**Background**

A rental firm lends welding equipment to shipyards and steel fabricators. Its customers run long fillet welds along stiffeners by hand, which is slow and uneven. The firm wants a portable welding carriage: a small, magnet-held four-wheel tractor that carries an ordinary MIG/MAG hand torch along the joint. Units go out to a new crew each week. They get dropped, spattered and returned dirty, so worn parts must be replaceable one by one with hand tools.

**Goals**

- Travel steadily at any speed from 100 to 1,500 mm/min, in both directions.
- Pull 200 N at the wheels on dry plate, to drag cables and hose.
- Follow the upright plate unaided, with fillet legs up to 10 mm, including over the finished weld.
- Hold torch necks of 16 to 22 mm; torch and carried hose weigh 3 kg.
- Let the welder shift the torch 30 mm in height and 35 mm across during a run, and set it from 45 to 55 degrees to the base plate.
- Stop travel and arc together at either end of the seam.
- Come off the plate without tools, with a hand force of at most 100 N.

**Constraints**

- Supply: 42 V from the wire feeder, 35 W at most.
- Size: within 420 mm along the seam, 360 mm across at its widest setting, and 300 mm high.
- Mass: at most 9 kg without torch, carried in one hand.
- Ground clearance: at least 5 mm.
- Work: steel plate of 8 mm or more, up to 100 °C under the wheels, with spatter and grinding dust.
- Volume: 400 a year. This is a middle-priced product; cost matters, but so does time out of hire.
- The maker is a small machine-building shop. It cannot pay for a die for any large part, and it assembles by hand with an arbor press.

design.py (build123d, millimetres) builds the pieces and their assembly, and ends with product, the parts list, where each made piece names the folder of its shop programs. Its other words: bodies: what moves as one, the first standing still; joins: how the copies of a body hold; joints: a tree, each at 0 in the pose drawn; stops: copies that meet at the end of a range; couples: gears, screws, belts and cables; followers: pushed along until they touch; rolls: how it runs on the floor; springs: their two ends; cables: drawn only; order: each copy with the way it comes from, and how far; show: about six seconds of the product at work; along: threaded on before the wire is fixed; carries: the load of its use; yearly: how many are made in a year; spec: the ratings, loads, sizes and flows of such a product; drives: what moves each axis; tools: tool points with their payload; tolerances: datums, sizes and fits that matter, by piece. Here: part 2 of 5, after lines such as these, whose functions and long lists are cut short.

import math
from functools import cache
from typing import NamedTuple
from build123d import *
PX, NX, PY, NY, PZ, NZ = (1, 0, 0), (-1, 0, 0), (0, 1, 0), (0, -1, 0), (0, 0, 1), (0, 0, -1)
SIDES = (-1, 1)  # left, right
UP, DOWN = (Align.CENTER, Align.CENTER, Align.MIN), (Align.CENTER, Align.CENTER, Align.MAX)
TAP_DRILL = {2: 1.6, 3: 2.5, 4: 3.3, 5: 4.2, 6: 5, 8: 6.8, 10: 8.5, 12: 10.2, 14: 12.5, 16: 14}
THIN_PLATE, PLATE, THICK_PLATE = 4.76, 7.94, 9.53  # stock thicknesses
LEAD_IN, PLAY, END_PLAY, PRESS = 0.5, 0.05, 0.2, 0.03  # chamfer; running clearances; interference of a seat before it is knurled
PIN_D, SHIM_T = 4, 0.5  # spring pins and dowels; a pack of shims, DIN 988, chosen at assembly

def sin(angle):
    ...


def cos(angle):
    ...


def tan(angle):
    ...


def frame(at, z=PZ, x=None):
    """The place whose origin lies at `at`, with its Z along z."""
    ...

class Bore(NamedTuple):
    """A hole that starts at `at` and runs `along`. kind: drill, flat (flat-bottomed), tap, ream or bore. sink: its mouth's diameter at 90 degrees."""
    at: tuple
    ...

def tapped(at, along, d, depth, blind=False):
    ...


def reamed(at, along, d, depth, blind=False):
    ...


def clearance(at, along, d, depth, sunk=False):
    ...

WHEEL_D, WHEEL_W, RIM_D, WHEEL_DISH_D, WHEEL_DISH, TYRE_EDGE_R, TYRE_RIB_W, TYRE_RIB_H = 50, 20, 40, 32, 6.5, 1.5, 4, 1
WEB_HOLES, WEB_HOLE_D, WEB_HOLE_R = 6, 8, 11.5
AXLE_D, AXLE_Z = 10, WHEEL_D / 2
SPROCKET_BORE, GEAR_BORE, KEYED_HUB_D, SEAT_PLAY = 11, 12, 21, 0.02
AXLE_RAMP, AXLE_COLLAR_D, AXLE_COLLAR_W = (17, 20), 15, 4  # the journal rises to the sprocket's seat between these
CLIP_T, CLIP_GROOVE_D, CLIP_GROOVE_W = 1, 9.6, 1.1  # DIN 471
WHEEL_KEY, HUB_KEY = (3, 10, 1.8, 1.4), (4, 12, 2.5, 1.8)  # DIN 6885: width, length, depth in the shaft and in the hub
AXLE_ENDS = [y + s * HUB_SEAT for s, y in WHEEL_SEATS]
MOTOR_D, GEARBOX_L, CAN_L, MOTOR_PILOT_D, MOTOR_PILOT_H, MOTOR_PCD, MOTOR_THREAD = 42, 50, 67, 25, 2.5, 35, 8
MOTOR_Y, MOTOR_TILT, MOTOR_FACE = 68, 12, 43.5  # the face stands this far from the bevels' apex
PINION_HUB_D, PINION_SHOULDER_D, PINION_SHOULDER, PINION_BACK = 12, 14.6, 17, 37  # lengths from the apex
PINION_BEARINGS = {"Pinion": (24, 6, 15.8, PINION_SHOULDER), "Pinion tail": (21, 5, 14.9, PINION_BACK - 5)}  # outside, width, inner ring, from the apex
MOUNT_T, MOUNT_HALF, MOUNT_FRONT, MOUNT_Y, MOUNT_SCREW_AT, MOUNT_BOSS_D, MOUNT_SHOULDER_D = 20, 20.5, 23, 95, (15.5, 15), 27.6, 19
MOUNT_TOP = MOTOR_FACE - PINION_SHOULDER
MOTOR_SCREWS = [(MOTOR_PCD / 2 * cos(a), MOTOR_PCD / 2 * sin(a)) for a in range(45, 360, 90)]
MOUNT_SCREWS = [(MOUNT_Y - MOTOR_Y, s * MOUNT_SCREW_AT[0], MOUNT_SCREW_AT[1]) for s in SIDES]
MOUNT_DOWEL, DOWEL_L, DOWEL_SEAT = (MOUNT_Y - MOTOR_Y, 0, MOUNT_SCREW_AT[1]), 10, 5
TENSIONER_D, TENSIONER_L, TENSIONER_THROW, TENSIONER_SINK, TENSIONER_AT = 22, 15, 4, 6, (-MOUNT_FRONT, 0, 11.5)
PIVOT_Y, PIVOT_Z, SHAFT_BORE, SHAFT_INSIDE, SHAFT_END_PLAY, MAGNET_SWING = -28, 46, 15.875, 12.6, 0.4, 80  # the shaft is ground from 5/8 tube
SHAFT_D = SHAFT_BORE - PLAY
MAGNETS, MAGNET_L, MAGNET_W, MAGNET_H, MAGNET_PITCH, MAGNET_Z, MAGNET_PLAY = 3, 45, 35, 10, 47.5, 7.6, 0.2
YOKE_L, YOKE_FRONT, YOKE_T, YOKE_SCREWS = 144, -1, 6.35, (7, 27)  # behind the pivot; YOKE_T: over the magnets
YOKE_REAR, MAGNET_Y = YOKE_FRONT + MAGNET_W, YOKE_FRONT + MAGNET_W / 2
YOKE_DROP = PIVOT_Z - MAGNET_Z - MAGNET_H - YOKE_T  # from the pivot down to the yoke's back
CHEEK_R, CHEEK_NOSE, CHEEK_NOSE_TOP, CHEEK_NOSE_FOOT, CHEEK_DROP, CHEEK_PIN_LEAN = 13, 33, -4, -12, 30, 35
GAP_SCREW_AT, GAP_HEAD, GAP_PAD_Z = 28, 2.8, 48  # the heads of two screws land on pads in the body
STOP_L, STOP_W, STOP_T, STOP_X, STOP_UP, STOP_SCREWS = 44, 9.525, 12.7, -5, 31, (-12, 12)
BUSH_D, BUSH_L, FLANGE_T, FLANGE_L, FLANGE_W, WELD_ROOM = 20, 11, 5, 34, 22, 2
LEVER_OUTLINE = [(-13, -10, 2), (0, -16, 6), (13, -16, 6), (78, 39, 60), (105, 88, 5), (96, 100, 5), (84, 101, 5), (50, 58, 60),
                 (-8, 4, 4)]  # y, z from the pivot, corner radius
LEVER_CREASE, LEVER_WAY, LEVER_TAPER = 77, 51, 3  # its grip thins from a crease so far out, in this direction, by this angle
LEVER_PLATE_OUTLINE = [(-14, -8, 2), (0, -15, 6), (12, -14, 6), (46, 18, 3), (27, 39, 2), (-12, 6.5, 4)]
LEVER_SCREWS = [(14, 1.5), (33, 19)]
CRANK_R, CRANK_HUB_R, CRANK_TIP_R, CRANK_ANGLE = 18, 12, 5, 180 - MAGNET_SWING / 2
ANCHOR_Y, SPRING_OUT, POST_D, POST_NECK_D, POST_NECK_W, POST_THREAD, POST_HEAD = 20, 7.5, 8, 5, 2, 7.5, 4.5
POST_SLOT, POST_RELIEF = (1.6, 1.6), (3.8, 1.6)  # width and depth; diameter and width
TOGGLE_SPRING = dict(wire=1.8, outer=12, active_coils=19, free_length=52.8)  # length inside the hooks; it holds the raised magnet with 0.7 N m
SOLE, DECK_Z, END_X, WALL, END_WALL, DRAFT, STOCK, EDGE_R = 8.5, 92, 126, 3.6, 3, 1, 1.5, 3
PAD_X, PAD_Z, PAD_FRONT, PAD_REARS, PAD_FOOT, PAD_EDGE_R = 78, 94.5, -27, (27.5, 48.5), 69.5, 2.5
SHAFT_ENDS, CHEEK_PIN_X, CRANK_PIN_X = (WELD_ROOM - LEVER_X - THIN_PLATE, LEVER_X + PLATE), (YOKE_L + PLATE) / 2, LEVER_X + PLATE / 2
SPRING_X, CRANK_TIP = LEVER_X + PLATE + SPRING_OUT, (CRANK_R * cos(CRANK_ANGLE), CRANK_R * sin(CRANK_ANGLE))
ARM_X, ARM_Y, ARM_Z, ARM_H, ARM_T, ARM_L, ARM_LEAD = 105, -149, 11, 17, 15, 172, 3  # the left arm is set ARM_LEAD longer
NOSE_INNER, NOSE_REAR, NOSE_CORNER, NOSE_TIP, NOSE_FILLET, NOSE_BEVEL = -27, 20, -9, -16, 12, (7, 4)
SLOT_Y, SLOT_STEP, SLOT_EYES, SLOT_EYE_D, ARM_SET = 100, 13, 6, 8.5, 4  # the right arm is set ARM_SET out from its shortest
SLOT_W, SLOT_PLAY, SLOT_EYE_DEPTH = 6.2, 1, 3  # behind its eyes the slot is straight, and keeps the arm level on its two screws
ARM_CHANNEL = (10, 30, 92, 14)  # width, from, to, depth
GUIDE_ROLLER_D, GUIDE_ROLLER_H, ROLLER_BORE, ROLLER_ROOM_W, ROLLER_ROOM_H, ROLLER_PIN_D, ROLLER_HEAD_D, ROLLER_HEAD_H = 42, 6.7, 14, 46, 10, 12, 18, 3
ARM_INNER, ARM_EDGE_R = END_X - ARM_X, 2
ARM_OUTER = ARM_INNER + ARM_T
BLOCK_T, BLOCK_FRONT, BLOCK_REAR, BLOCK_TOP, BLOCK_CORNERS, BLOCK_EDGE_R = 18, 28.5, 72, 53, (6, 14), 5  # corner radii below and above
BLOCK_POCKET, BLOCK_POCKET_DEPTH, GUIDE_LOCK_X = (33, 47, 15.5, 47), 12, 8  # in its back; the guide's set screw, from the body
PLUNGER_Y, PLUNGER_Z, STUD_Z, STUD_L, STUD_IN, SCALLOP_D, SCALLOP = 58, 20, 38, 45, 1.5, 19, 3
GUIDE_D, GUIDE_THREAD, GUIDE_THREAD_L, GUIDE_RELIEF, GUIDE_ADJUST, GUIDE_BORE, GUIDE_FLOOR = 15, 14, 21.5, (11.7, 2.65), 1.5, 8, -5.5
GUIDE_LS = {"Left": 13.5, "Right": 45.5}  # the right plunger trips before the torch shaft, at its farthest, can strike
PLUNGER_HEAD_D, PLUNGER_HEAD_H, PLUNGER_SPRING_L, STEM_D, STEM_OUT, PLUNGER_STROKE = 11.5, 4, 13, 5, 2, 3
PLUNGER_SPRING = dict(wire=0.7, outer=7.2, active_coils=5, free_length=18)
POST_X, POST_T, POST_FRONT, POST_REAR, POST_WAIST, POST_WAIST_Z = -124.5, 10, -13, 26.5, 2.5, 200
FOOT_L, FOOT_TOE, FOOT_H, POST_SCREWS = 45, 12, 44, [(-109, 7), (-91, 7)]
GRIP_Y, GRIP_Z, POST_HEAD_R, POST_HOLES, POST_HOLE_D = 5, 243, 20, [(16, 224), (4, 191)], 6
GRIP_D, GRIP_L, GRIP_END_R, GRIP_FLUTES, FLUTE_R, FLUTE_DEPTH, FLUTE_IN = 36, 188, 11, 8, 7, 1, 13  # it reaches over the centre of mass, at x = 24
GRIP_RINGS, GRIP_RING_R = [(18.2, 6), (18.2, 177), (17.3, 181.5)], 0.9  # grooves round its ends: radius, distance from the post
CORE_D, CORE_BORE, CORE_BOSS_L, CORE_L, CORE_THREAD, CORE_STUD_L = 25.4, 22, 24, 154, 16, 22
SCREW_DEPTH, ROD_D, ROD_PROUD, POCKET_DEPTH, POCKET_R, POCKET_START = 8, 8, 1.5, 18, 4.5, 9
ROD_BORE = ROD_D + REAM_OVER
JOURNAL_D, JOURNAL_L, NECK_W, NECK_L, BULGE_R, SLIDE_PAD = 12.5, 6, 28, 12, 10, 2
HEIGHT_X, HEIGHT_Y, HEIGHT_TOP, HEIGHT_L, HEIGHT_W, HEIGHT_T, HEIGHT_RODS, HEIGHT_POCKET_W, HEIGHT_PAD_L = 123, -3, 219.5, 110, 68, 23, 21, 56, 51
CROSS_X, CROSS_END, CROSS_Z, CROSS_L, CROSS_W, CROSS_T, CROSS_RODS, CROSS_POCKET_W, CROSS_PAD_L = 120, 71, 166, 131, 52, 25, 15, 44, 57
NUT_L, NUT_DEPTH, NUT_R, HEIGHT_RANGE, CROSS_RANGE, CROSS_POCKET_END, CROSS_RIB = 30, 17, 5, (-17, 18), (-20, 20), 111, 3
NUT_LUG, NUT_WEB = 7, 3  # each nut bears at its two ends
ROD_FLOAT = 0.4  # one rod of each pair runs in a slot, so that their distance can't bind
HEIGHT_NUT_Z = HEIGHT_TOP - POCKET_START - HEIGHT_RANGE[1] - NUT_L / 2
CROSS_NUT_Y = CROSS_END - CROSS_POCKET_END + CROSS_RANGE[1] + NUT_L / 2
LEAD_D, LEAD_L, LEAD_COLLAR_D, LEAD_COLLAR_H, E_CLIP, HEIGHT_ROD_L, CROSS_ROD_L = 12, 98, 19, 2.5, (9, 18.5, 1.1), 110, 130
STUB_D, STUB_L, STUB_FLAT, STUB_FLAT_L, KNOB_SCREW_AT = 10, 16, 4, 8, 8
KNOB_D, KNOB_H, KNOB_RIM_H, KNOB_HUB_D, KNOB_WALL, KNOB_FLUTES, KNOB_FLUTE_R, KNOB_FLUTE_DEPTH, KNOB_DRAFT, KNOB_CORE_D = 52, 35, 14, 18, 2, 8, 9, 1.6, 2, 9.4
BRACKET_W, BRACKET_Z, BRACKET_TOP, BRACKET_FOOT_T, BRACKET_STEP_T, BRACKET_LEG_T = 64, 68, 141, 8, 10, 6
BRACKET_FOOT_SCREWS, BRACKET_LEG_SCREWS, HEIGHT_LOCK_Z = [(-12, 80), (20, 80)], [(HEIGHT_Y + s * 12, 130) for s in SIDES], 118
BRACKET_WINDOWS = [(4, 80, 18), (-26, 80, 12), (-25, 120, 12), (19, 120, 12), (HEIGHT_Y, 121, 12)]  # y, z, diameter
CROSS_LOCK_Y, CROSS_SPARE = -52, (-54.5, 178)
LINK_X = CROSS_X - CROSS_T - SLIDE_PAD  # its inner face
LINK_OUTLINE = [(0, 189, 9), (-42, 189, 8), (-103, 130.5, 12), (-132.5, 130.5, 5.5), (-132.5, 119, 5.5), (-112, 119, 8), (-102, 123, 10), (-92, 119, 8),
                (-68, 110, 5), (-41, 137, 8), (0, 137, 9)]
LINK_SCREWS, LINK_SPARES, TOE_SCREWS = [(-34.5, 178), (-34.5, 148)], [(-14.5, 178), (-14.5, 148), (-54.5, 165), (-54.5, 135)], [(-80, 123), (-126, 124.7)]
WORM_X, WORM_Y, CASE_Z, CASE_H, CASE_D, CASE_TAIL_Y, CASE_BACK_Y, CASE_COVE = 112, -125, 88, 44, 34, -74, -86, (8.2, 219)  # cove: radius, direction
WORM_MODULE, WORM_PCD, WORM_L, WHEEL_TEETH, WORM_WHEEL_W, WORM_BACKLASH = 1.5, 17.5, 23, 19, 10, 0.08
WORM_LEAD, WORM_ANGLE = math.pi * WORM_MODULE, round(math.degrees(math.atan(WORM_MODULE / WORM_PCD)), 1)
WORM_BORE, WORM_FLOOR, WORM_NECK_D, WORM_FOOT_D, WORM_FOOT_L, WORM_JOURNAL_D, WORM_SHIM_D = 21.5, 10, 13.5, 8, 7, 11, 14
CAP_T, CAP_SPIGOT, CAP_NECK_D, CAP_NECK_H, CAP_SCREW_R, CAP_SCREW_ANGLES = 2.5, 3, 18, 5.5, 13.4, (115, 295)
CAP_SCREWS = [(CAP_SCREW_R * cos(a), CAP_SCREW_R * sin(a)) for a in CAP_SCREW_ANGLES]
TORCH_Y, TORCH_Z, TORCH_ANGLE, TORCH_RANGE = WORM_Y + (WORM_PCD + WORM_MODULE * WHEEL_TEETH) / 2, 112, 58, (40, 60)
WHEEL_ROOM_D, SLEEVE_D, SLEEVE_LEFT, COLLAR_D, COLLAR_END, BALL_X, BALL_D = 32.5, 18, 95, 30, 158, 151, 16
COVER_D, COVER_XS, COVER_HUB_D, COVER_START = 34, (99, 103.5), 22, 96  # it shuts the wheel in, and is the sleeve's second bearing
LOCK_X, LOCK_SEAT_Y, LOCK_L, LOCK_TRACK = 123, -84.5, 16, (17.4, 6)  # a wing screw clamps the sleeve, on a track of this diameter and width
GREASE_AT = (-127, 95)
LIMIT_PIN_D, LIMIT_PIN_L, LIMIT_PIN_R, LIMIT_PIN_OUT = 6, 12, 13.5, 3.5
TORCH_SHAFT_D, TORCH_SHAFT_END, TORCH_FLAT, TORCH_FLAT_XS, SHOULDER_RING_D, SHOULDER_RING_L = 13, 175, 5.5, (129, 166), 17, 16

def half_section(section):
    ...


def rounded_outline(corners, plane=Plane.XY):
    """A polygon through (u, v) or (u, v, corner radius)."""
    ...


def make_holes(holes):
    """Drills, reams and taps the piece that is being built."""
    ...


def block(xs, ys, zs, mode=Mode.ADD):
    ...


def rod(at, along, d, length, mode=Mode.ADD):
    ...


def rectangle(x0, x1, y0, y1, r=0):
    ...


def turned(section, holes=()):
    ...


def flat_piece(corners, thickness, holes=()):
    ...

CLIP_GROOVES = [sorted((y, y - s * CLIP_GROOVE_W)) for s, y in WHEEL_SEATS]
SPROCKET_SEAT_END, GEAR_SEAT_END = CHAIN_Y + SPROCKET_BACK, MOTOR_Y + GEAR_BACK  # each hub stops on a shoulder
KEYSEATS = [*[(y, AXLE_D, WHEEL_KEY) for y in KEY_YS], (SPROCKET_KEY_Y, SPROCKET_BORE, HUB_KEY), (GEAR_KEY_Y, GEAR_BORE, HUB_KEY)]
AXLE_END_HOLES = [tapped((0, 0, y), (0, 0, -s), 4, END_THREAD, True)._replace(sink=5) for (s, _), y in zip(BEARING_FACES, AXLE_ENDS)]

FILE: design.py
def axle_section(stock=0):
    """stock: what is left on its journals and seats for grinding."""
    journal, sprocket, gear = (d / 2 + stock for d in (AXLE_D, SPROCKET_BORE - SEAT_PLAY, GEAR_BORE - SEAT_PLAY))
    front, rear = ([(journal, a), (CLIP_GROOVE_D / 2, a), (CLIP_GROOVE_D / 2, b), (journal, b)] for a, b in CLIP_GROOVES)
    collar = [(AXLE_COLLAR_D / 2, GEAR_SEAT_END), (AXLE_COLLAR_D / 2, GEAR_SEAT_END + AXLE_COLLAR_W, LEAD_IN), (journal, GEAR_SEAT_END + AXLE_COLLAR_W)]
    return [(0, AXLE_ENDS[0]), (journal, AXLE_ENDS[0], LEAD_IN + stock), *front, (journal, AXLE_RAMP[0]), (sprocket, AXLE_RAMP[1]),
            (sprocket, SPROCKET_SEAT_END), (gear, SPROCKET_SEAT_END), (gear, GEAR_SEAT_END), *collar, *rear, (journal, AXLE_ENDS[1], LEAD_IN + stock),
            (0, AXLE_ENDS[1])]


def make_axle():
    """Along Z; its keyseats (DIN 6885) look to +X. Both axles are alike."""
    with BuildPart() as axle:
        revolve(half_section(axle_section()), Axis.Z)
        for y, d, (width, length, depth, _) in KEYSEATS:
            with BuildSketch(Plane.YZ.offset(d / 2 - depth)):
                with Locations((0, y)):
                    SlotOverall(length, width, rotation=90)
            extrude(amount=width, mode=Mode.SUBTRACT)
        make_holes(AXLE_END_HOLES)
    return axle.part


def keyway(bore, key, zs):
    """DIN 6885, toward +X."""
    block((0, bore / 2 + key[3]), (-key[0] / 2, key[0] / 2), zs, Mode.SUBTRACT)


TYRE_RIB = [(RIM_D / 2 - TYRE_RIB_H * inner, (WHEEL_W + s * TYRE_RIB_W) / 2) for inner, s in ((0, -1), (1, -1), (1, 1), (0, 1))]
HUB_BORE = AXLE_D + 0.02
HUB_SECTION = [
    (HUB_BORE / 2, 0, 0.3), (RIM_D / 2, 0), *TYRE_RIB, (RIM_D / 2, WHEEL_W), (WHEEL_DISH_D / 2, WHEEL_W, LEAD_IN),
    (WHEEL_DISH_D / 2, WHEEL_W - WHEEL_DISH), (HUB_BORE / 2, WHEEL_W - WHEEL_DISH)]
HUB_HOLES = [Bore((WEB_HOLE_R * cos(a), WEB_HOLE_R * sin(a), 0), PZ, WEB_HOLE_D, WHEEL_W - WHEEL_DISH) for a in range(180 // WEB_HOLES, 360, 360 // WEB_HOLES)]


@cache
def make_wheel_hub():
    with BuildPart() as hub:
        revolve(half_section(HUB_SECTION), Axis.Z)
        keyway(AXLE_D, WHEEL_KEY, (0, WHEEL_W))
        make_holes(HUB_HOLES)
    return hub.part


def make_tyre():
    """Vulcanised on the hub; the tread has draft from its middle."""
    edge = WHEEL_D / 2 - WHEEL_W / 2 * tan(DRAFT)
    section = [(RIM_D / 2, 0), (edge, 0, TYRE_EDGE_R), (WHEEL_D / 2, WHEEL_W / 2), (edge, WHEEL_W, TYRE_EDGE_R), (RIM_D / 2, WHEEL_W), *TYRE_RIB[::-1]]
    with BuildPart() as tyre:
        revolve(rounded_outline(section, Plane.XZ), Axis.Z)
    return tyre.part


MOUNT_OUTLINE = [(-MOUNT_FRONT, -MOUNT_HALF, 15), (MOUNT_Y - MOTOR_Y, -MOUNT_HALF, 1), (MOUNT_Y - MOTOR_Y, MOUNT_HALF, 1), (-MOUNT_FRONT, MOUNT_HALF, 15)]
MOUNT_MOTOR_HOLES = [
    Bore((0, 0, 0), PZ, MOTOR_PILOT_D + PLAY, MOTOR_PILOT_H + 1, "bore", True, MOTOR_PILOT_D + 1), Bore((0, 0, 0), PZ, MOUNT_SHOULDER_D, MOUNT_TOP),
    *[clearance((x, y, 0), PZ, 4, MOUNT_T) for x, y in MOTOR_SCREWS]]
MOUNT_BEARING_SEATS = [  # M7, in one stepped bore
    Bore((0, 0, MOUNT_TOP), NZ, d - 0.01, at + width - PINION_SHOULDER, "bore", True, (d + 0.6) * (at == PINION_SHOULDER))
    for d, width, _, at in PINION_BEARINGS.values()]
MOUNT_FOOT_HOLES = [*[tapped(p, NX, 5, 9.5, True) for p in MOUNT_SCREWS], reamed(MOUNT_DOWEL, NX, PIN_D, DOWEL_SEAT, True)]
MOUNT_TENSIONER_HOLE = tapped(TENSIONER_AT, PX, 5, 8.5, True)


def make_motor_bracket():
    with BuildPart() as bracket:
        extrude(rounded_outline(MOUNT_OUTLINE), MOUNT_T, dir=PZ)
        Cylinder(MOUNT_BOSS_D / 2, MOUNT_TOP, align=UP)
        make_holes([*MOUNT_MOTOR_HOLES, *MOUNT_BEARING_SEATS, *MOUNT_FOOT_HOLES, MOUNT_TENSIONER_HOLE])
    return bracket.part


TENSIONER_SECTION = [(0, 0), (TENSIONER_D / 2, 0), (TENSIONER_D / 2, TENSIONER_L, LEAD_IN), (0, TENSIONER_L)]
TENSIONER_HOLES = [clearance((-TENSIONER_THROW, 0, TENSIONER_L), NZ, 5, TENSIONER_L),
                   Bore((-TENSIONER_THROW, 0, TENSIONER_L), NZ, 9.5, TENSIONER_SINK, "flat", True)]


def make_chain_tensioner():
    return turned(TENSIONER_SECTION, TENSIONER_HOLES)


# ---------------------------------------------------------------- magnet
SHAFT_SECTION = [(SHAFT_INSIDE / 2, SHAFT_ENDS[0]), (SHAFT_D / 2, SHAFT_ENDS[0], LEAD_IN), (SHAFT_D / 2, SHAFT_ENDS[1], LEAD_IN),
                 (SHAFT_INSIDE / 2, SHAFT_ENDS[1])]
CHEEK_PIN_WAY = (-sin(CHEEK_PIN_LEAN), -cos(CHEEK_PIN_LEAN), 0)  # down and forward, where a punch reaches it through the open sole
CRANK_PIN_WAY = (cos(CRANK_ANGLE + 90), sin(CRANK_ANGLE + 90), 0)  # square to the crank


def cross_hole(radius, along, z, depth):
    """A pin's hole through the Z axis, which starts at this radius."""
    return Bore((-radius * along[0], -radius * along[1], z), along, PIN_D, depth)


SHAFT_PIN_HOLES = [*[cross_hole(SHAFT_D / 2, CHEEK_PIN_WAY, s * CHEEK_PIN_X, SHAFT_D) for s in SIDES],
                   cross_hole(SHAFT_D / 2, CRANK_PIN_WAY, CRANK_PIN_X, SHAFT_D)]


def make_magnet_shaft():
    return turned(SHAFT_SECTION, SHAFT_PIN_HOLES)


FLANGE_OUTLINE = rectangle(-FLANGE_L / 2, FLANGE_L / 2, -FLANGE_W / 2, FLANGE_W / 2, 1)


def bush_section(rim):
    seat = (BUSH_D + PRESS) / 2
    return [(SHAFT_BORE / 2, -BUSH_L, LEAD_IN), (seat, -BUSH_L, LEAD_IN), (seat, 0), (rim, 0), (rim, FLANGE_T), (SHAFT_BORE / 2, FLANGE_T)]


def make_pivot_bush():
    """Its flange stands on z = 0."""
    with BuildPart() as bush:
        revolve(half_section(bush_section(FLANGE_L)), Axis.Z)
        extrude(rounded_outline(FLANGE_OUTLINE), BUSH_L, both=True, mode=Mode.INTERSECT)
    return bush.part


LEVER_PLATE_HOLES = [Bore((0, 0, 0), PZ, SHAFT_BORE, THIN_PLATE), *[tapped((u, v, 0), PZ, 6, THIN_PLATE) for u, v in LEVER_SCREWS]]
LEVER_HOLES = [clearance((u, v, 0), PZ, 6, THICK_PLATE, sunk=True) for u, v in LEVER_SCREWS]


def make_lever_plate():
    return flat_piece(LEVER_PLATE_OUTLINE, THIN_PLATE, LEVER_PLATE_HOLES)


LEVER_GRIP = Rot(0, 0, LEVER_WAY) * Pos(LEVER_CREASE, 0, 0) * Rot(0, -LEVER_TAPER, 0)  # its tapered face, X toward the tip


def make_magnet_lever():
    with BuildPart() as lever:
        extrude(rounded_outline(LEVER_OUTLINE), THICK_PLATE, dir=PZ)
        split(bisect_by=Plane(LEVER_GRIP))
        make_holes(LEVER_HOLES)
    return lever.part


YOKE_MIDDLE = -YOKE_DROP - YOKE_T / 2
CHEEK_OUTLINE = [
    (-CHEEK_NOSE, CHEEK_NOSE_TOP, 1), (-CHEEK_NOSE, CHEEK_NOSE_FOOT, 1), (-CHEEK_R - 7, CHEEK_NOSE_FOOT, 3), (YOKE_FRONT, -CHEEK_DROP, 3),
    (YOKE_REAR, -CHEEK_DROP, 3), (YOKE_REAR, 2 - YOKE_DROP, 3), (CHEEK_R, -CHEEK_R, 5), (CHEEK_R, CHEEK_R, CHEEK_R - 3), (-CHEEK_R, CHEEK_R, CHEEK_R - 3),
    (-CHEEK_R, CHEEK_NOSE_TOP, 1.5)]
CHEEK_FACE_HOLES = [Bore((0, 0, 0), PZ, SHAFT_BORE, PLATE, "ream"), *[clearance((u, YOKE_MIDDLE, 0), PZ, 4, PLATE) for u in YOKE_SCREWS]]
CHEEK_EDGE_HOLES = [cross_hole(CHEEK_R + 1.2, CHEEK_PIN_WAY, PLATE / 2, 3 * CHEEK_R - 1.5),
                    tapped((-GAP_SCREW_AT, CHEEK_NOSE_TOP, PLATE / 2), NY, 4, CHEEK_NOSE_TOP - CHEEK_NOSE_FOOT)]


def make_magnet_cheek():
    return flat_piece(CHEEK_OUTLINE, PLATE, CHEEK_FACE_HOLES + CHEEK_EDGE_HOLES)


MAGNET_XS = [(k - (MAGNETS - 1) / 2) * MAGNET_PITCH for k in range(MAGNETS)]
YOKE_RIB, YOKE_SEAT_L = PLATE - YOKE_T, MAGNET_L + MAGNET_PLAY
YOKE_HOLES = [tapped((s * YOKE_L / 2, y, YOKE_RIB + YOKE_T / 2), (-s, 0, 0), 4, 9.5, True) for s in SIDES for y in YOKE_SCREWS]


def make_magnet_yoke():
    """Ribs keep the magnets apart while their glue sets."""
    with BuildPart() as yoke:
        block((-YOKE_L / 2, YOKE_L / 2), (YOKE_FRONT, YOKE_REAR), (0, PLATE))
        with Locations(*[(x, MAGNET_Y, 0) for x in MAGNET_XS]):
            Box(YOKE_SEAT_L, MAGNET_W, YOKE_RIB, align=UP, mode=Mode.SUBTRACT)
        make_holes(YOKE_HOLES)
    return yoke.part


STOP_HOLES = [tapped((x, 0, 0), PZ, 4, STOP_T) for x in STOP_SCREWS]


def make_magnet_stop():
    return flat_piece(rectangle(-STOP_L / 2, STOP_L / 2, -STOP_W / 2, STOP_W / 2), STOP_T, STOP_HOLES)


CRANK_HOLES = [Bore((0, 0, 0), PZ, SHAFT_BORE, PLATE, "ream"), tapped((CRANK_R, 0, 0), PZ, 5, PLATE),
               Bore((0, CRANK_HUB_R, PLATE / 2), NY, PIN_D, 2 * CRANK_HUB_R)]


def crank_outline():
    taper = math.degrees(math.asin((CRANK_HUB_R - CRANK_TIP_R) / CRANK_R))
    flank = [(CRANK_HUB_R * sin(taper), CRANK_HUB_R * cos(taper)), (CRANK_R + CRANK_TIP_R * sin(taper), CRANK_TIP_R * cos(taper))]
    with BuildSketch() as outline:
        Polygon(*[(x, -y) for x, y in flank], *flank[::-1], align=None)
        Circle(CRANK_HUB_R)
        with Locations((CRANK_R, 0)):
            Circle(CRANK_TIP_R)
    return outline.sketch


def make_spring_crank():
    with BuildPart() as crank:
        extrude(crank_outline(), PLATE)
        make_holes(CRANK_HOLES)
    return crank.part


def post_section(height):
    """A post with an M5 stud; the spring's hook lies in a neck `height` above its shoulder."""
    r, neck, (relief, width) = POST_D / 2, POST_NECK_D / 2, POST_RELIEF
    return [(0, -POST_THREAD), (2.5, -POST_THREAD, 0.6), (2.5, -width), (relief / 2, -width), (relief / 2, 0), (r, 0), (r, height - POST_NECK_W / 2),
            (neck, height - POST_NECK_W / 2),
            (neck, height + POST_NECK_W / 2), (r, height + POST_NECK_W / 2), (r, height + POST_HEAD, LEAD_IN), (0, height + POST_HEAD)]


def spring_post(height):
    with BuildPart() as post:
        revolve(half_section(post_section(height)), Axis.Z)
        with Locations((0, 0, height + POST_HEAD)):
            Box(POST_D, POST_SLOT[0], 2 * POST_SLOT[1], mode=Mode.SUBTRACT)
    return post.part


def make_crank_post():
    return spring_post(SPRING_OUT)


def make_anchor_post():
    return spring_post(SPRING_X - END_X)


def coil(spring, length):
    with BuildPart() as tube:
        Cylinder(spring["outer"] / 2, length, align=UP)
        Cylinder(spring["outer"] / 2 - spring["wire"], length, align=UP, mode=Mode.SUBTRACT)
    return tube.part


SPRING_POSTS = [Vector(SPRING_X, ANCHOR_Y, PIVOT_Z), Vector(SPRING_X, PIVOT_Y + CRANK_TIP[0], PIVOT_Z + CRANK_TIP[1])]
SPRING_WAY = (SPRING_POSTS[1] - SPRING_POSTS[0]).normalized()
TOGGLE_SPRING_L = round((SPRING_POSTS[1] - SPRING_POSTS[0]).length, 2)


def make_toggle_spring():
    # From the middle of one post to the middle of the other; its hooks lie round their necks
    return coil(TOGGLE_SPRING, TOGGLE_SPRING_L)


# ---------------------------------------------------------------- guide arms
NOSE_MIDDLE = (NOSE_INNER + ARM_OUTER) / 2
NOSE_R = ((ARM_OUTER - NOSE_MIDDLE) ** 2 + (NOSE_CORNER - NOSE_TIP) ** 2) / (2 * (NOSE_CORNER - NOSE_TIP))
ROLLER_ROOM = rectangle(-ROLLER_ROOM_W / 2, ROLLER_ROOM_W / 2, -2 * ROLLER_ROOM_W / 3, ROLLER_ROOM_W / 2 + 3, 8)
CHANNEL = rectangle(ARM_INNER + (ARM_T - ARM_CHANNEL[0]) / 2, ARM_INNER + (ARM_T + ARM_CHANNEL[0]) / 2, *ARM_CHANNEL[1:3], POCKET_R)
SLOT_YS = [SLOT_Y + k * SLOT_STEP for k in range(SLOT_EYES)]
SLOT_ENDS = (SLOT_YS[0] - 3 - SLOT_PLAY, SLOT_YS[-1] + 3 + SLOT_PLAY)
ARM_EYES = [Bore((ARM_OUTER, y, ARM_H / 2), NX, SLOT_EYE_D, SLOT_EYE_DEPTH, "flat", True) for y in SLOT_YS]


def arm_slot():
    with BuildSketch(Plane.YZ.offset(ARM_INNER)) as slot:
        with Locations((sum(SLOT_ENDS) / 2, ARM_H / 2)):
            SlotOverall(SLOT_ENDS[1] - SLOT_ENDS[0], SLOT_W)
    return slot.sketch


def arm_outline():
    with BuildSketch() as outline:
        with BuildLine():
            Polyline((ARM_OUTER, NOSE_CORNER), (ARM_OUTER, ARM_L), (ARM_INNER, ARM_L), (ARM_INNER, NOSE_REAR), (NOSE_INNER, NOSE_REAR),
                     (NOSE_INNER, NOSE_CORNER))
            ThreePointArc((NOSE_INNER, NOSE_CORNER), (NOSE_MIDDLE, NOSE_TIP), (ARM_OUTER, NOSE_CORNER))
        make_face()
        for corner, radius in (((ARM_INNER, NOSE_REAR), NOSE_FILLET), ((NOSE_INNER, NOSE_REAR), 4)):
            fillet(outline.vertices().sort_by_distance((*corner, 0))[0], radius)
    return outline.sketch


@cache
def make_right_guide_arm():
    with BuildPart() as arm:
        extrude(arm_outline(), ARM_H, dir=PZ)
        extrude(rounded_outline([(ARM_OUTER - 2 * ARM_EDGE_R, ARM_H), (ARM_OUTER, ARM_H, ARM_EDGE_R), (ARM_OUTER, ARM_H - 2 * ARM_EDGE_R),
                                 (ARM_OUTER + 1, ARM_H + 1)],
                                Plane.XZ.offset(-NOSE_TIP)), ARM_L - NOSE_TIP, dir=PY, mode=Mode.SUBTRACT)
        run, fall = NOSE_BEVEL
        bevel = turned([(NOSE_R - run, ARM_H), (NOSE_R + run, ARM_H - 2 * fall), (NOSE_R + run, ARM_H)])
        add(bevel.moved(Pos(NOSE_MIDDLE, NOSE_TIP + NOSE_R)) & Box(4 * ARM_OUTER, 2 * NOSE_REAR, 4 * ARM_H, mode=Mode.PRIVATE), mode=Mode.SUBTRACT)
        extrude(rounded_outline(ROLLER_ROOM), ROLLER_ROOM_H, dir=PZ, mode=Mode.SUBTRACT)
        extrude(rounded_outline(CHANNEL), ARM_CHANNEL[3], dir=PZ, mode=Mode.SUBTRACT)
        extrude(arm_slot(), ARM_T, mode=Mode.SUBTRACT)
        make_holes([reamed((0, 0, ROLLER_ROOM_H), PZ, ROLLER_PIN_D, ARM_H - ROLLER_ROOM_H), *ARM_EYES])
    return arm.part


def make_left_guide_arm():
    with BuildPart() as arm:
        add(make_right_guide_arm())
        mirror(about=Plane.YZ, mode=Mode.REPLACE)
    return arm.part


ROLLER_SECTION = [(ROLLER_BORE / 2, 0, 0.3), (GUIDE_ROLLER_D / 2, 0, 1), (GUIDE_ROLLER_D / 2, GUIDE_ROLLER_H, 1), (ROLLER_BORE / 2, GUIDE_ROLLER_H, 0.3)]
ROLLER_PIN_SECTION = [
    (0, 0), (ROLLER_HEAD_D / 2, 0, LEAD_IN), (ROLLER_HEAD_D / 2, ROLLER_HEAD_H), (ROLLER_BORE / 2 - PLAY, ROLLER_HEAD_H),
    (ROLLER_BORE / 2 - PLAY, ROLLER_ROOM_H),
    ((ROLLER_PIN_D + PRESS) / 2, ROLLER_ROOM_H), ((ROLLER_PIN_D + PRESS) / 2, ARM_H, LEAD_IN), (0, ARM_H)]
ROLLER_PIN_HOLE = Bore((0, 0, 0), PZ, 7, ARM_H - 4, blind=True)  # lightens it


def make_guide_roller():
    return turned(ROLLER_SECTION)


def make_roller_pin():
    return turned(ROLLER_PIN_SECTION, [ROLLER_PIN_HOLE])


# ---------------------------------------------------------------- end stops; Z points out of the body's end
BLOCK_OUTLINE = [(BLOCK_FRONT, ARM_Z, BLOCK_CORNERS[0]), (BLOCK_REAR, ARM_Z, BLOCK_CORNERS[0]), (BLOCK_REAR, BLOCK_TOP, BLOCK_CORNERS[1]),
                 (BLOCK_FRONT, BLOCK_TOP, BLOCK_CORNERS[1])]
BLOCK_HOLES = [tapped((PLUNGER_Y, PLUNGER_Z, BLOCK_T), NZ, GUIDE_THREAD, BLOCK_T), clearance((PLUNGER_Y, STUD_Z, BLOCK_T), NZ, 8, BLOCK_T),
               Bore((PLUNGER_Y, STUD_Z, BLOCK_T), NZ, SCALLOP_D, SCALLOP, "flat", True)]
GUIDE_LOCK_HOLE = tapped((BLOCK_REAR, PLUNGER_Z, GUIDE_LOCK_X), NX, 4, BLOCK_REAR - PLUNGER_Y - GUIDE_THREAD / 2 + 1)


@cache
def make_right_stop_block():
    with BuildPart() as lump:
        extrude(rounded_outline(BLOCK_OUTLINE), BLOCK_T, dir=PZ)
        fillet(lump.edges().group_by(Axis.Z)[-1], BLOCK_EDGE_R)
        extrude(rounded_outline(rectangle(*BLOCK_POCKET, POCKET_R)), BLOCK_POCKET_DEPTH, dir=PZ, mode=Mode.SUBTRACT)
        make_holes([*BLOCK_HOLES, GUIDE_LOCK_HOLE])
    return lump.part


def make_left_stop_block():
    with BuildPart() as lump:
        add(make_right_stop_block())
        mirror(about=Plane.YZ, mode=Mode.REPLACE)
    return lump.part


STEM_BORE, STEM_CLIP, STEM_GROOVE_W = STEM_D + 0.1, (4, 9, 0.7), 0.76  # DIN 6799: groove, outside, thickness
STEM_TIP, STEM_GROOVE = -GUIDE_THREAD_L - STEM_OUT, (-GUIDE_THREAD_L - STEM_CLIP[2], -GUIDE_THREAD_L - STEM_CLIP[2] + STEM_GROOVE_W)
PLUNGER_SEAT = GUIDE_FLOOR + PLUNGER_SPRING_L  # where the spring bears on it


def guide_section(sleeve):
    r, (relief, width) = GUIDE_THREAD / 2, GUIDE_RELIEF
    return [(STEM_BORE / 2, -GUIDE_THREAD_L), (r, -GUIDE_THREAD_L, 1), (r, -width), (relief / 2, -width), (relief / 2, 0), (GUIDE_D / 2, 0),
            (GUIDE_D / 2, sleeve, LEAD_IN), (GUIDE_BORE / 2, sleeve, 0.3), (GUIDE_BORE / 2, GUIDE_FLOOR), (STEM_BORE / 2, GUIDE_FLOOR)]


def plunger_section(sleeve):
    stem, groove, body, neck = STEM_D / 2, STEM_CLIP[0] / 2, (GUIDE_BORE - PLAY) / 2, sleeve + PLUNGER_STROKE
    return [(0, STEM_TIP), (stem, STEM_TIP, 0.3), (stem, STEM_GROOVE[0]), (groove, STEM_GROOVE[0]), (groove, STEM_GROOVE[1]), (stem, STEM_GROOVE[1]),
            (stem, PLUNGER_SEAT), (body, PLUNGER_SEAT, 0.3), (body, neck), (PLUNGER_HEAD_D / 2, neck), (PLUNGER_HEAD_D / 2, neck + PLUNGER_HEAD_H, 1),
            (0, neck + PLUNGER_HEAD_H)]


def make_left_plunger_guide():
    return turned(guide_section(GUIDE_LS["Left"]))


def make_right_plunger_guide():
    return turned(guide_section(GUIDE_LS["Right"]))


def make_left_stop_plunger():
    return turned(plunger_section(GUIDE_LS["Left"]))


def make_right_stop_plunger():
    return turned(plunger_section(GUIDE_LS["Right"]))


def make_plunger_spring():
    return coil(PLUNGER_SPRING, PLUNGER_SPRING_L)


# ---------------------------------------------------------------- handle
POST_PARTING = POST_X + POST_T  # the post's inner face
BOSS_END = POST_PARTING + CORE_BOSS_L
POST_FOOT_HOLES = [tapped((x, y, PAD_Z), PZ, 6, 11.5, True) for x, y in POST_SCREWS]
POST_BOSS_HOLE = tapped((BOSS_END, GRIP_Y, GRIP_Z), NX, CORE_THREAD, CORE_STUD_L + 2.5, True)
POST_SPARE_HOLES = [Bore((POST_X, y, z), PX, POST_HOLE_D, POST_T) for y, z in POST_HOLES]


@cache
def post_casting():
    """The post as cast, with stock under its foot and on its boss."""
    sole, head = PAD_Z - STOCK - FOOT_L * tan(DRAFT), POST_HEAD_R
    side = [(POST_FRONT, sole), (POST_REAR, sole), (POST_REAR, POST_WAIST_Z), (GRIP_Y + head, GRIP_Z + head, head - 3),
            (GRIP_Y - head - 1.5, GRIP_Z + head, head - 3),
            (POST_FRONT + POST_WAIST, POST_WAIST_Z, 150), (POST_FRONT, PAD_Z + FOOT_H)]
    parting, toe = Plane.YZ.offset(POST_PARTING), FOOT_L - POST_T
    with BuildPart() as foot:
        extrude(rounded_outline(rectangle(POST_FRONT, POST_REAR, sole, PAD_Z + FOOT_H), parting), toe, dir=PX, taper=DRAFT)
        split(bisect_by=Plane((POST_PARTING + toe, 0, PAD_Z + FOOT_TOE), z_dir=(FOOT_H - FOOT_TOE - 1, 0, toe)), keep=Keep.BOTTOM)
    with BuildPart() as post:
        extrude(rounded_outline(side, parting), POST_T, dir=NX, taper=DRAFT)
        fillet([e for e in post.edges().group_by(Axis.X)[0] if e.center().Z > PAD_Z], 1)
        add(foot.part)
        with Locations(frame((POST_PARTING, GRIP_Y, GRIP_Z), PX)):
            Cone(CORE_D / 2, CORE_D / 2 - (CORE_BOSS_L + STOCK) * tan(DRAFT), CORE_BOSS_L + STOCK, align=UP)
    return post.part


def make_handle_post():
    with BuildPart() as post:
        add(post_casting())
        block((POST_X - 1, 0), (-GRIP_Z, GRIP_Z), (0, PAD_Z), Mode.SUBTRACT)
        rod((BOSS_END, GRIP_Y, GRIP_Z), PX, 2 * CORE_D, 2 * STOCK, Mode.SUBTRACT)
        make_holes([*POST_FOOT_HOLES, POST_BOSS_HOLE, *POST_SPARE_HOLES])
    return post.part


CORE_RELIEF = (13, 4)  # diameter, width
CORE_SECTION = [
    (0, -CORE_STUD_L), (CORE_THREAD / 2, -CORE_STUD_L, 1.4), (CORE_THREAD / 2, -CORE_RELIEF[1]), (CORE_RELIEF[0] / 2, -CORE_RELIEF[1]), (CORE_RELIEF[0] / 2, 0),
    (CORE_D / 2, 0),
    (CORE_D / 2, CORE_L, 1), (0, CORE_L)]
CORE_HOLES = [Bore((0, 0, CORE_L), NZ, CORE_BORE, CORE_L - 12, blind=True), Bore((CORE_D / 2, 0, CORE_L - 10), NX, 6, CORE_D)]  # lightening; tommy bar


def make_handle_core():
    return turned(CORE_SECTION, CORE_HOLES)


GRIP_BORE, GRIP_BORE_L, GRIP_BORE_R = CORE_D - 0.8, CORE_BOSS_L + CORE_L + 5, 5


def make_handle_grip():
    """A fluted sleeve with a round end, 3% tight on the core."""
    section = [(GRIP_BORE / 2, 0), (GRIP_D / 2, 0, 4), (GRIP_D / 2, GRIP_L, GRIP_END_R), (0, GRIP_L), (0, GRIP_BORE_L),
               (GRIP_BORE / 2, GRIP_BORE_L, GRIP_BORE_R)]
    flute = rounded_outline([(0, FLUTE_IN - 4), (FLUTE_R, FLUTE_IN - 4, FLUTE_R - 0.1), (FLUTE_R, GRIP_L - FLUTE_IN + 4, FLUTE_R - 0.1),
                             (0, GRIP_L - FLUTE_IN + 4)], Plane.XZ)
    with BuildPart() as cutter:
        revolve(flute, Axis.Z)
    with BuildPart() as grip:
        revolve(rounded_outline(section, Plane.XZ), Axis.Z)
        with PolarLocations(GRIP_D / 2 + FLUTE_R - FLUTE_DEPTH, GRIP_FLUTES, start_angle=180 / GRIP_FLUTES):
            add(cutter.part, mode=Mode.SUBTRACT)
        for radius, z in GRIP_RINGS:
            with Locations((0, 0, z)):
                Torus(radius, GRIP_RING_R, mode=Mode.SUBTRACT)
    return grip.part

# ---------------------------------------------------------------- slides
class Housing(NamedTuple):
    length: float
    width: float
    thick: float
    rods: float
    pad: float
    pockets: list  # outline, depth
    end_holes: list
    back_holes: list
    locks: list


def pocket(width, start, end, depth=POCKET_DEPTH):
    return rectangle(-width / 2, width / 2, -end, -start, POCKET_R), depth


def end_holes(length, rods, pocket_end, far_journal):
    """Each end wall is reamed from its own side."""
    near, far = ((0, NY, POCKET_START + POCKET_R), (-length, PY, length - pocket_end + POCKET_R))
    journals = [reamed((0, y, -SCREW_DEPTH), along, JOURNAL_D, depth) for y, along, depth in [(0, NY, JOURNAL_L), *[far] * far_journal]]
    return journals + [reamed((s * rods, y, -SCREW_DEPTH), along, ROD_BORE, depth) for y, along, depth in (near, far) for s in SIDES]


def rod_locks(width, rods, y):
    return [tapped((s * width / 2, y, -SCREW_DEPTH), (-s, 0, 0), 4, width / 2 - rods - 1.5) for s in SIDES]


NECK = pocket(NECK_W, JOURNAL_L, JOURNAL_L + NECK_L)
HEIGHT_POCKET_END = POCKET_START + NUT_L + HEIGHT_RANGE[1] - HEIGHT_RANGE[0]
CROSS_POCKET_START = CROSS_POCKET_END - NUT_L - CROSS_RANGE[1] + CROSS_RANGE[0]
HEIGHT_SLIDE = Housing(
    HEIGHT_L, HEIGHT_W, HEIGHT_T, HEIGHT_RODS, HEIGHT_PAD_L, [pocket(HEIGHT_POCKET_W, POCKET_START, HEIGHT_POCKET_END), NECK],
    end_holes(HEIGHT_L, HEIGHT_RODS, HEIGHT_POCKET_END, True),
    [tapped((HEIGHT_Y - y, z - HEIGHT_TOP, -HEIGHT_T - SLIDE_PAD), PZ, 6, 11.5, True) for y, z in BRACKET_LEG_SCREWS],
    rod_locks(HEIGHT_W, HEIGHT_RODS, HEIGHT_LOCK_Z - HEIGHT_TOP))
CROSS_SLIDE = Housing(
    CROSS_L, CROSS_W, CROSS_T, CROSS_RODS, CROSS_PAD_L,
    [pocket(CROSS_POCKET_W, CROSS_POCKET_START, CROSS_POCKET_END),
     pocket(CROSS_POCKET_W, POCKET_START, CROSS_POCKET_START + 2 * POCKET_R, POCKET_DEPTH - CROSS_RIB), NECK],
    end_holes(CROSS_L, CROSS_RODS, CROSS_POCKET_END, False),
    [tapped((CROSS_Z - z, y - CROSS_END, -CROSS_T - SLIDE_PAD), PZ, 6, CROSS_T + SLIDE_PAD - POCKET_DEPTH) for y, z in LINK_SCREWS]
    + [tapped((CROSS_Z - CROSS_SPARE[1], CROSS_SPARE[0] - CROSS_END, -CROSS_T - SLIDE_PAD), PZ, 6, 7, True)],
    rod_locks(CROSS_W, CROSS_RODS, CROSS_LOCK_Y - CROSS_END))


def housing(slide):
    with BuildPart() as case:
        xs = (-slide.width / 2, slide.width / 2)
        block(xs, (-slide.length, 0), (-slide.thick, 0))
        block(xs, (-slide.length, slide.pad - slide.length), (-slide.thick - SLIDE_PAD, 0))
        rod((0, 0, -SCREW_DEPTH), NY, 2 * BULGE_R, JOURNAL_L)
        for outline, depth in slide.pockets:
            extrude(rounded_outline(outline, Plane.XY.offset(-depth)), depth + BULGE_R, dir=PZ, mode=Mode.SUBTRACT)
        make_holes(slide.end_holes + slide.back_holes + slide.locks)
    return case.part


def make_height_housing():
    return housing(HEIGHT_SLIDE)


def make_cross_housing():
    return housing(CROSS_SLIDE)


NUT_AXIS = (HEIGHT_X - CROSS_X) / 2 + SCREW_DEPTH  # from the block's middle to each screw
NUT_HALF, NUT_UP, NUT_BACK = NUT_AXIS - SCREW_DEPTH + NUT_DEPTH, HEIGHT_NUT_Z - CROSS_Z, CROSS_NUT_Y - HEIGHT_Y
HEIGHT_NUT = rectangle(1 - HEIGHT_POCKET_W / 2, HEIGHT_POCKET_W / 2 - 1, NUT_UP - NUT_L / 2, NUT_UP + NUT_L / 2, NUT_R)
CROSS_NUT = rectangle(NUT_BACK - NUT_L / 2, NUT_BACK + NUT_L / 2, 1 - CROSS_POCKET_W / 2, CROSS_POCKET_W / 2 - 1, NUT_R)
HEIGHT_NUT_HOLES = [tapped((NUT_AXIS, 0, NUT_UP + NUT_L / 2), NZ, LEAD_D, NUT_L),
                    *[reamed((NUT_AXIS, s * HEIGHT_RODS, NUT_UP + NUT_L / 2), NZ, ROD_BORE, NUT_L) for s in SIDES]]
CROSS_NUT_HOLES = [tapped((-NUT_AXIS, NUT_BACK + NUT_L / 2, 0), NY, LEAD_D, NUT_L),
                   *[reamed((-NUT_AXIS, NUT_BACK + NUT_L / 2, s * CROSS_RODS), NY, ROD_BORE, NUT_L) for s in SIDES]]
ROD_SLOTS = [frame((NUT_AXIS, HEIGHT_RODS, NUT_UP), PZ, PY), frame((-NUT_AXIS, NUT_BACK, -CROSS_RODS), PY, PZ)]


def make_slide_block():
    """Two nuts back to back, crossed."""
    with BuildPart() as lump:
        extrude(rounded_outline(HEIGHT_NUT, Plane.YZ), NUT_HALF, dir=PX)
        extrude(rounded_outline(CROSS_NUT, Plane.YZ), NUT_HALF, dir=NX)
        gap = (NUT_LUG - NUT_L / 2, NUT_L / 2 - NUT_LUG)
        block((NUT_WEB, NUT_HALF), (-HEIGHT_POCKET_W, HEIGHT_POCKET_W), [NUT_UP + v for v in gap], Mode.SUBTRACT)
        block((-NUT_HALF, -NUT_WEB), [NUT_BACK + v for v in gap], (-CROSS_POCKET_W, CROSS_POCKET_W), Mode.SUBTRACT)
        make_holes(HEIGHT_NUT_HOLES + CROSS_NUT_HOLES)
        for place in ROD_SLOTS:
            with BuildSketch(Plane(place)):
                SlotCenterToCenter(ROD_FLOAT, ROD_BORE)
            extrude(amount=NUT_L / 2, both=True, mode=Mode.SUBTRACT)
    return lump.part


def knob_stub(z):
    return [((STUB_D - PLAY) / 2, z), ((STUB_D - PLAY) / 2, z + STUB_L, LEAD_IN), (0, z + STUB_L)]


def stub_flat(z):
    block((STUB_FLAT, STUB_D), (-STUB_D, STUB_D), (z + KNOB_SCREW_AT - STUB_FLAT_L / 2, z + KNOB_SCREW_AT + STUB_FLAT_L / 2), Mode.SUBTRACT)


CLIP_SEAT, LEAD_GROOVE_W = JOURNAL_L + 0.15, 1.2  # DIN 6799; the wall is masked there when it is painted
LEAD_GROOVE = (-CLIP_SEAT - LEAD_GROOVE_W, -CLIP_SEAT)
LEAD_SECTION = [
    (0, -LEAD_L), (LEAD_D / 2, -LEAD_L, 1.2), (LEAD_D / 2, LEAD_GROOVE[0]), *[(E_CLIP[0] / 2, z) for z in LEAD_GROOVE],
    ((JOURNAL_D - PLAY) / 2, -CLIP_SEAT), ((JOURNAL_D - PLAY) / 2, 0), (LEAD_COLLAR_D / 2, 0), (LEAD_COLLAR_D / 2, LEAD_COLLAR_H, LEAD_IN),
    *knob_stub(LEAD_COLLAR_H)]
LEAD_THREAD_END = LEAD_GROOVE[0] - 1.5


def make_lead_screw():
    """Its collar stands on z = 0."""
    with BuildPart() as screw:
        revolve(half_section(LEAD_SECTION), Axis.Z)
        stub_flat(LEAD_COLLAR_H)
    return screw.part


KNOB_RIM, KNOB_CROWN = KNOB_H - KNOB_RIM_H, 1.5  # underside of the rim; height of the dome
KNOB_HOLES = [reamed((0, 0, 0), PZ, STUB_D, STUB_L + 1, True), tapped((KNOB_HUB_D / 2, 0, KNOB_SCREW_AT), NX, 4, KNOB_HUB_D / 2 - STUB_FLAT)]


@cache
def knob_casting():
    """A hollow, fluted rim on a long hub; the die parts at the rim's lower edge."""
    r, hub, top, lean = KNOB_D / 2, KNOB_HUB_D / 2, KNOB_H - KNOB_CROWN, tan(KNOB_DRAFT)
    inner, roof = r - KNOB_FLUTE_DEPTH - KNOB_WALL, top - KNOB_WALL
    section = [(0, roof), (KNOB_CORE_D / 2 - roof * lean, roof, 1.5), (KNOB_CORE_D / 2, 0), (hub, 0), (hub + roof * lean / 2, roof, 1.5),
               (inner - (roof - KNOB_RIM) * lean, roof, 1.5), (inner, KNOB_RIM), (r, KNOB_RIM),
               (r - (top - KNOB_RIM) * lean, top, 2), (r / 2, KNOB_H, 150), (0, KNOB_H)]
    with BuildPart() as knob:
        revolve(rounded_outline(section, Plane.XZ), Axis.Z)
        with Locations((0, 0, KNOB_RIM)), PolarLocations(r + KNOB_FLUTE_R - KNOB_FLUTE_DEPTH, KNOB_FLUTES, start_angle=180 / KNOB_FLUTES):
            Cone(KNOB_FLUTE_R, KNOB_FLUTE_R + KNOB_RIM_H * lean, KNOB_RIM_H, align=UP, mode=Mode.SUBTRACT)
    return knob.part


def make_hand_knob():
    with BuildPart() as knob:
        add(knob_casting())
        make_holes(KNOB_HOLES)
    return knob.part


BRACKET_LEG_X, BRACKET_STEP_Z = HEIGHT_X + HEIGHT_T + SLIDE_PAD, HEIGHT_TOP - HEIGHT_L
BRACKET_SECTION = [
    (END_X, BRACKET_Z), (END_X + BRACKET_FOOT_T, BRACKET_Z), (END_X + BRACKET_FOOT_T, BRACKET_STEP_Z - BRACKET_STEP_T),
    (BRACKET_LEG_X + BRACKET_LEG_T, BRACKET_STEP_Z - BRACKET_STEP_T),
    (BRACKET_LEG_X + BRACKET_LEG_T, BRACKET_TOP), (BRACKET_LEG_X, BRACKET_TOP), (BRACKET_LEG_X, BRACKET_STEP_Z), (END_X, BRACKET_STEP_Z)]
BRACKET_HOLES = [*[clearance((END_X + BRACKET_FOOT_T, y, z), NX, 6, BRACKET_FOOT_T) for y, z in BRACKET_FOOT_SCREWS],
                 *[clearance((BRACKET_LEG_X + BRACKET_LEG_T, y, z), NX, 6, BRACKET_LEG_T) for y, z in BRACKET_LEG_SCREWS],
                 *[Bore((END_X + BRACKET_FOOT_T, y, z), NX, d, BRACKET_FOOT_T) for y, z, d in BRACKET_WINDOWS if z < BRACKET_STEP_Z],
                 *[Bore((BRACKET_LEG_X + BRACKET_LEG_T, y, z), NX, d, BRACKET_LEG_T) for y, z, d in BRACKET_WINDOWS if z > BRACKET_STEP_Z]]


def make_slide_bracket():
    with BuildPart() as bracket:
        extrude(rounded_outline(BRACKET_SECTION, Plane.XZ.offset(-HEIGHT_Y)), BRACKET_W / 2, both=True)
        make_holes(BRACKET_HOLES)
    return bracket.part


# ---------------------------------------------------------------- torch angle unit
LINK_HOLES = [*[clearance((y, z, 0), PZ, 6, PLATE) for y, z in LINK_SCREWS], *[Bore((y, z, 0), PZ, 6, PLATE) for y, z in LINK_SPARES],
              *[clearance((y, z, 0), PZ, 4, PLATE, sunk=True) for y, z in TOE_SCREWS]]


def make_link_plate():
    return flat_piece(LINK_OUTLINE, PLATE, LINK_HOLES)


CASE_TOP, CASE_RIGHT, WHEEL_ROOM_END = CASE_Z + CASE_H, WORM_X + CASE_D / 2, WORM_X + WORM_WHEEL_W / 2
CASE_TOP_HOLES = [Bore((WORM_X, WORM_Y, CASE_TOP), NZ, WORM_BORE, CASE_H - WORM_FLOOR, "bore", True, WORM_BORE + 1),
                  Bore((WORM_X, WORM_Y, CASE_Z + WORM_FLOOR), NZ, WORM_FOOT_D, WORM_FLOOR, "ream"),
                  *[tapped((WORM_X + x, WORM_Y + y, CASE_TOP), NZ, 3, 6.5, True) for x, y in CAP_SCREWS]]
CASE_LEFT_HOLES = [Bore((LINK_X, TORCH_Y, TORCH_Z), PX, WHEEL_ROOM_D, WHEEL_ROOM_END - LINK_X, "flat", True),
                   Bore((LINK_X, TORCH_Y, TORCH_Z), PX, COVER_D, COVER_XS[1] - LINK_X, "bore", True, COVER_D + 1),
                   Bore((WHEEL_ROOM_END, TORCH_Y, TORCH_Z), PX, SLEEVE_D, CASE_RIGHT - WHEEL_ROOM_END, "ream"),
                   tapped((LINK_X, *TOE_SCREWS[0]), PX, 4, 9, True), tapped((LINK_X, *TOE_SCREWS[1]), PX, 4, WORM_X - LINK_X - 8),
                   tapped((LINK_X, *GREASE_AT), PX, 3, 7), Bore((LINK_X, *GREASE_AT), PX, TAP_DRILL[3], WORM_X - LINK_X - 1)]
CASE_PIN_HOLE = Bore((CASE_RIGHT, TORCH_Y, TORCH_Z - LIMIT_PIN_R), NX, LIMIT_PIN_D, LIMIT_PIN_L - LIMIT_PIN_OUT, "ream", True)
CASE_LOCK_HOLES = [Bore((LOCK_X, CASE_TAIL_Y, TORCH_Z), NY, 13, CASE_TAIL_Y - LOCK_SEAT_Y, "flat", True),
                   tapped((LOCK_X, LOCK_SEAT_Y, TORCH_Z), NY, 6, LOCK_SEAT_Y - TORCH_Y - SLEEVE_D / 2 + 1)]


def case_outline():
    radius, direction = CASE_COVE
    with BuildSketch() as outline:
        add(rounded_outline([(LINK_X, CASE_TAIL_Y, 1), (LINK_X, WORM_Y + (LINK_X - WORM_X) * tan(direction)), (WORM_X, WORM_Y), (CASE_RIGHT, WORM_Y),
                             (CASE_RIGHT, CASE_BACK_Y, 4), (LINK_X + 14, CASE_TAIL_Y, 4)]))
        with Locations((WORM_X, WORM_Y)), PolarLocations(CASE_D / 2 + radius, 1, start_angle=direction):
            Circle(radius, mode=Mode.SUBTRACT)
        with Locations((WORM_X, WORM_Y)):
            Circle(CASE_D / 2)
    return outline.sketch


def make_worm_housing():
    with BuildPart() as case:
        extrude(case_outline().moved(Pos(0, 0, CASE_Z)), CASE_H, dir=PZ)
        make_holes([*CASE_TOP_HOLES, *CASE_LEFT_HOLES, *CASE_LOCK_HOLES, CASE_PIN_HOLE])
    return case.part


CAP_SECTION = [
    (WORM_JOURNAL_D / 2, -CAP_SPIGOT, 0.3), ((WORM_BORE - PLAY) / 2, -CAP_SPIGOT, LEAD_IN), ((WORM_BORE - PLAY) / 2, 0), (CASE_D / 2, 0), (CASE_D / 2, CAP_T),
    (CAP_NECK_D / 2, CAP_T), (CAP_NECK_D / 2, CAP_T + CAP_NECK_H, LEAD_IN), (WORM_JOURNAL_D / 2, CAP_T + CAP_NECK_H)]
CAP_HOLES = [clearance((x, y, CAP_T), NZ, 3, CAP_T, sunk=True) for x, y in CAP_SCREWS]


def make_worm_cap():
    return turned(CAP_SECTION, CAP_HOLES)


WORM_SEAT, WORM_SHOULDER = CASE_Z + WORM_FLOOR + SHIM_T - TORCH_Z, CASE_TOP - CAP_SPIGOT - TORCH_Z - PLAY  # shims under its foot leave this float
WORM_STUB, WORM_TIP_R, WORM_ROOT_R = CASE_TOP + CAP_T + CAP_NECK_H + 2 * END_PLAY - TORCH_Z, WORM_PCD / 2 + WORM_MODULE, WORM_PCD / 2 - 1.2 * WORM_MODULE
WORM_GROOVE = round(WORM_LEAD / 2 - 2.4 * WORM_MODULE * tan(20) + WORM_BACKLASH, 2)  # width at the root
WORM_RUN_OUT = WORM_TIP_R - WORM_NECK_D / 2  # its ends are coned, so that the thread has no feather edge
WORM_SECTION = [
    (0, WORM_SEAT - WORM_FOOT_L), ((WORM_FOOT_D - PLAY) / 2, WORM_SEAT - WORM_FOOT_L, LEAD_IN), ((WORM_FOOT_D - PLAY) / 2, WORM_SEAT),
    (WORM_NECK_D / 2, WORM_SEAT),
    (WORM_NECK_D / 2, -WORM_L / 2), (WORM_TIP_R, WORM_RUN_OUT - WORM_L / 2), (WORM_TIP_R, WORM_L / 2 - WORM_RUN_OUT), (WORM_NECK_D / 2, WORM_L / 2),
    (WORM_NECK_D / 2, WORM_SHOULDER),
    ((WORM_JOURNAL_D - PLAY) / 2, WORM_SHOULDER), ((WORM_JOURNAL_D - PLAY) / 2, WORM_STUB), *knob_stub(WORM_STUB)]
WORM_SPIN = 90 + 360 * (TORCH_ANGLE * WHEEL_TEETH / 360 % 1)  # brings a groove to the wheel's tooth


def make_worm():
    """Single start, right hand, 20 degree flanks. A groove looks to +X at z = 0."""
    reach = WORM_TIP_R + 0.2
    mouth = WORM_GROOVE / 2 + (reach - WORM_ROOT_R) * tan(20)
    groove = rounded_outline([(WORM_ROOT_R, -WORM_GROOVE / 2), (reach, -mouth), (reach, mouth), (WORM_ROOT_R, WORM_GROOVE / 2)], Plane.XZ)
    with BuildLine() as path:
        Helix(WORM_LEAD, WORM_LEAD, WORM_PCD / 2)
    with BuildPart() as one_turn:
        sweep(groove, path.line, is_frenet=True)
    turns = math.ceil((WORM_L / 2 + mouth) / WORM_LEAD)
    with BuildPart() as worm:
        revolve(half_section(WORM_SECTION), Axis.Z)
        for k in range(-turns, turns):
            add(one_turn.part.moved(Pos(0, 0, k * WORM_LEAD)), mode=Mode.SUBTRACT)
        stub_flat(WORM_STUB)
    return worm.part


def involute_flank(module, teeth, backlash, dedendum=1.25):
    """Radius and half angle (degrees) of a 20 degree tooth at its root, base circle, middle and tip."""
    pitch = module * teeth / 2
    base, root, tip = pitch * cos(20), pitch - dedendum * module, pitch + module

    def half(r):
        angle = math.acos(min(base / r, 1))
        return math.degrees((math.pi * module / 2 - backlash) / (2 * pitch) + tan(20) - math.radians(20) - math.tan(angle) + angle)

    start = max(base, root + 0.05)
    return [(r, half(r)) for r in (root, start, (start + tip) / 2, tip)]


def tooth_outline(flank, foot):
    """One tooth along +X, which reaches in to the radius `foot`."""
    left, right = ([(r * cos(a), s * r * sin(a)) for r, a in flank] for s in (1, -1))
    with BuildSketch() as tooth:
        with BuildLine():
            Polyline(left[1], left[0], (foot, left[0][1]), (foot, right[0][1]), right[0], right[1])
            ThreePointArc(*right[1:])
            Line(right[-1], left[-1])
            ThreePointArc(*left[:0:-1])
        make_face()
    return tooth.sketch


WHEEL_XS, TORCH_BORE = (WORM_X - WORM_WHEEL_W / 2, WHEEL_ROOM_END), TORCH_SHAFT_D
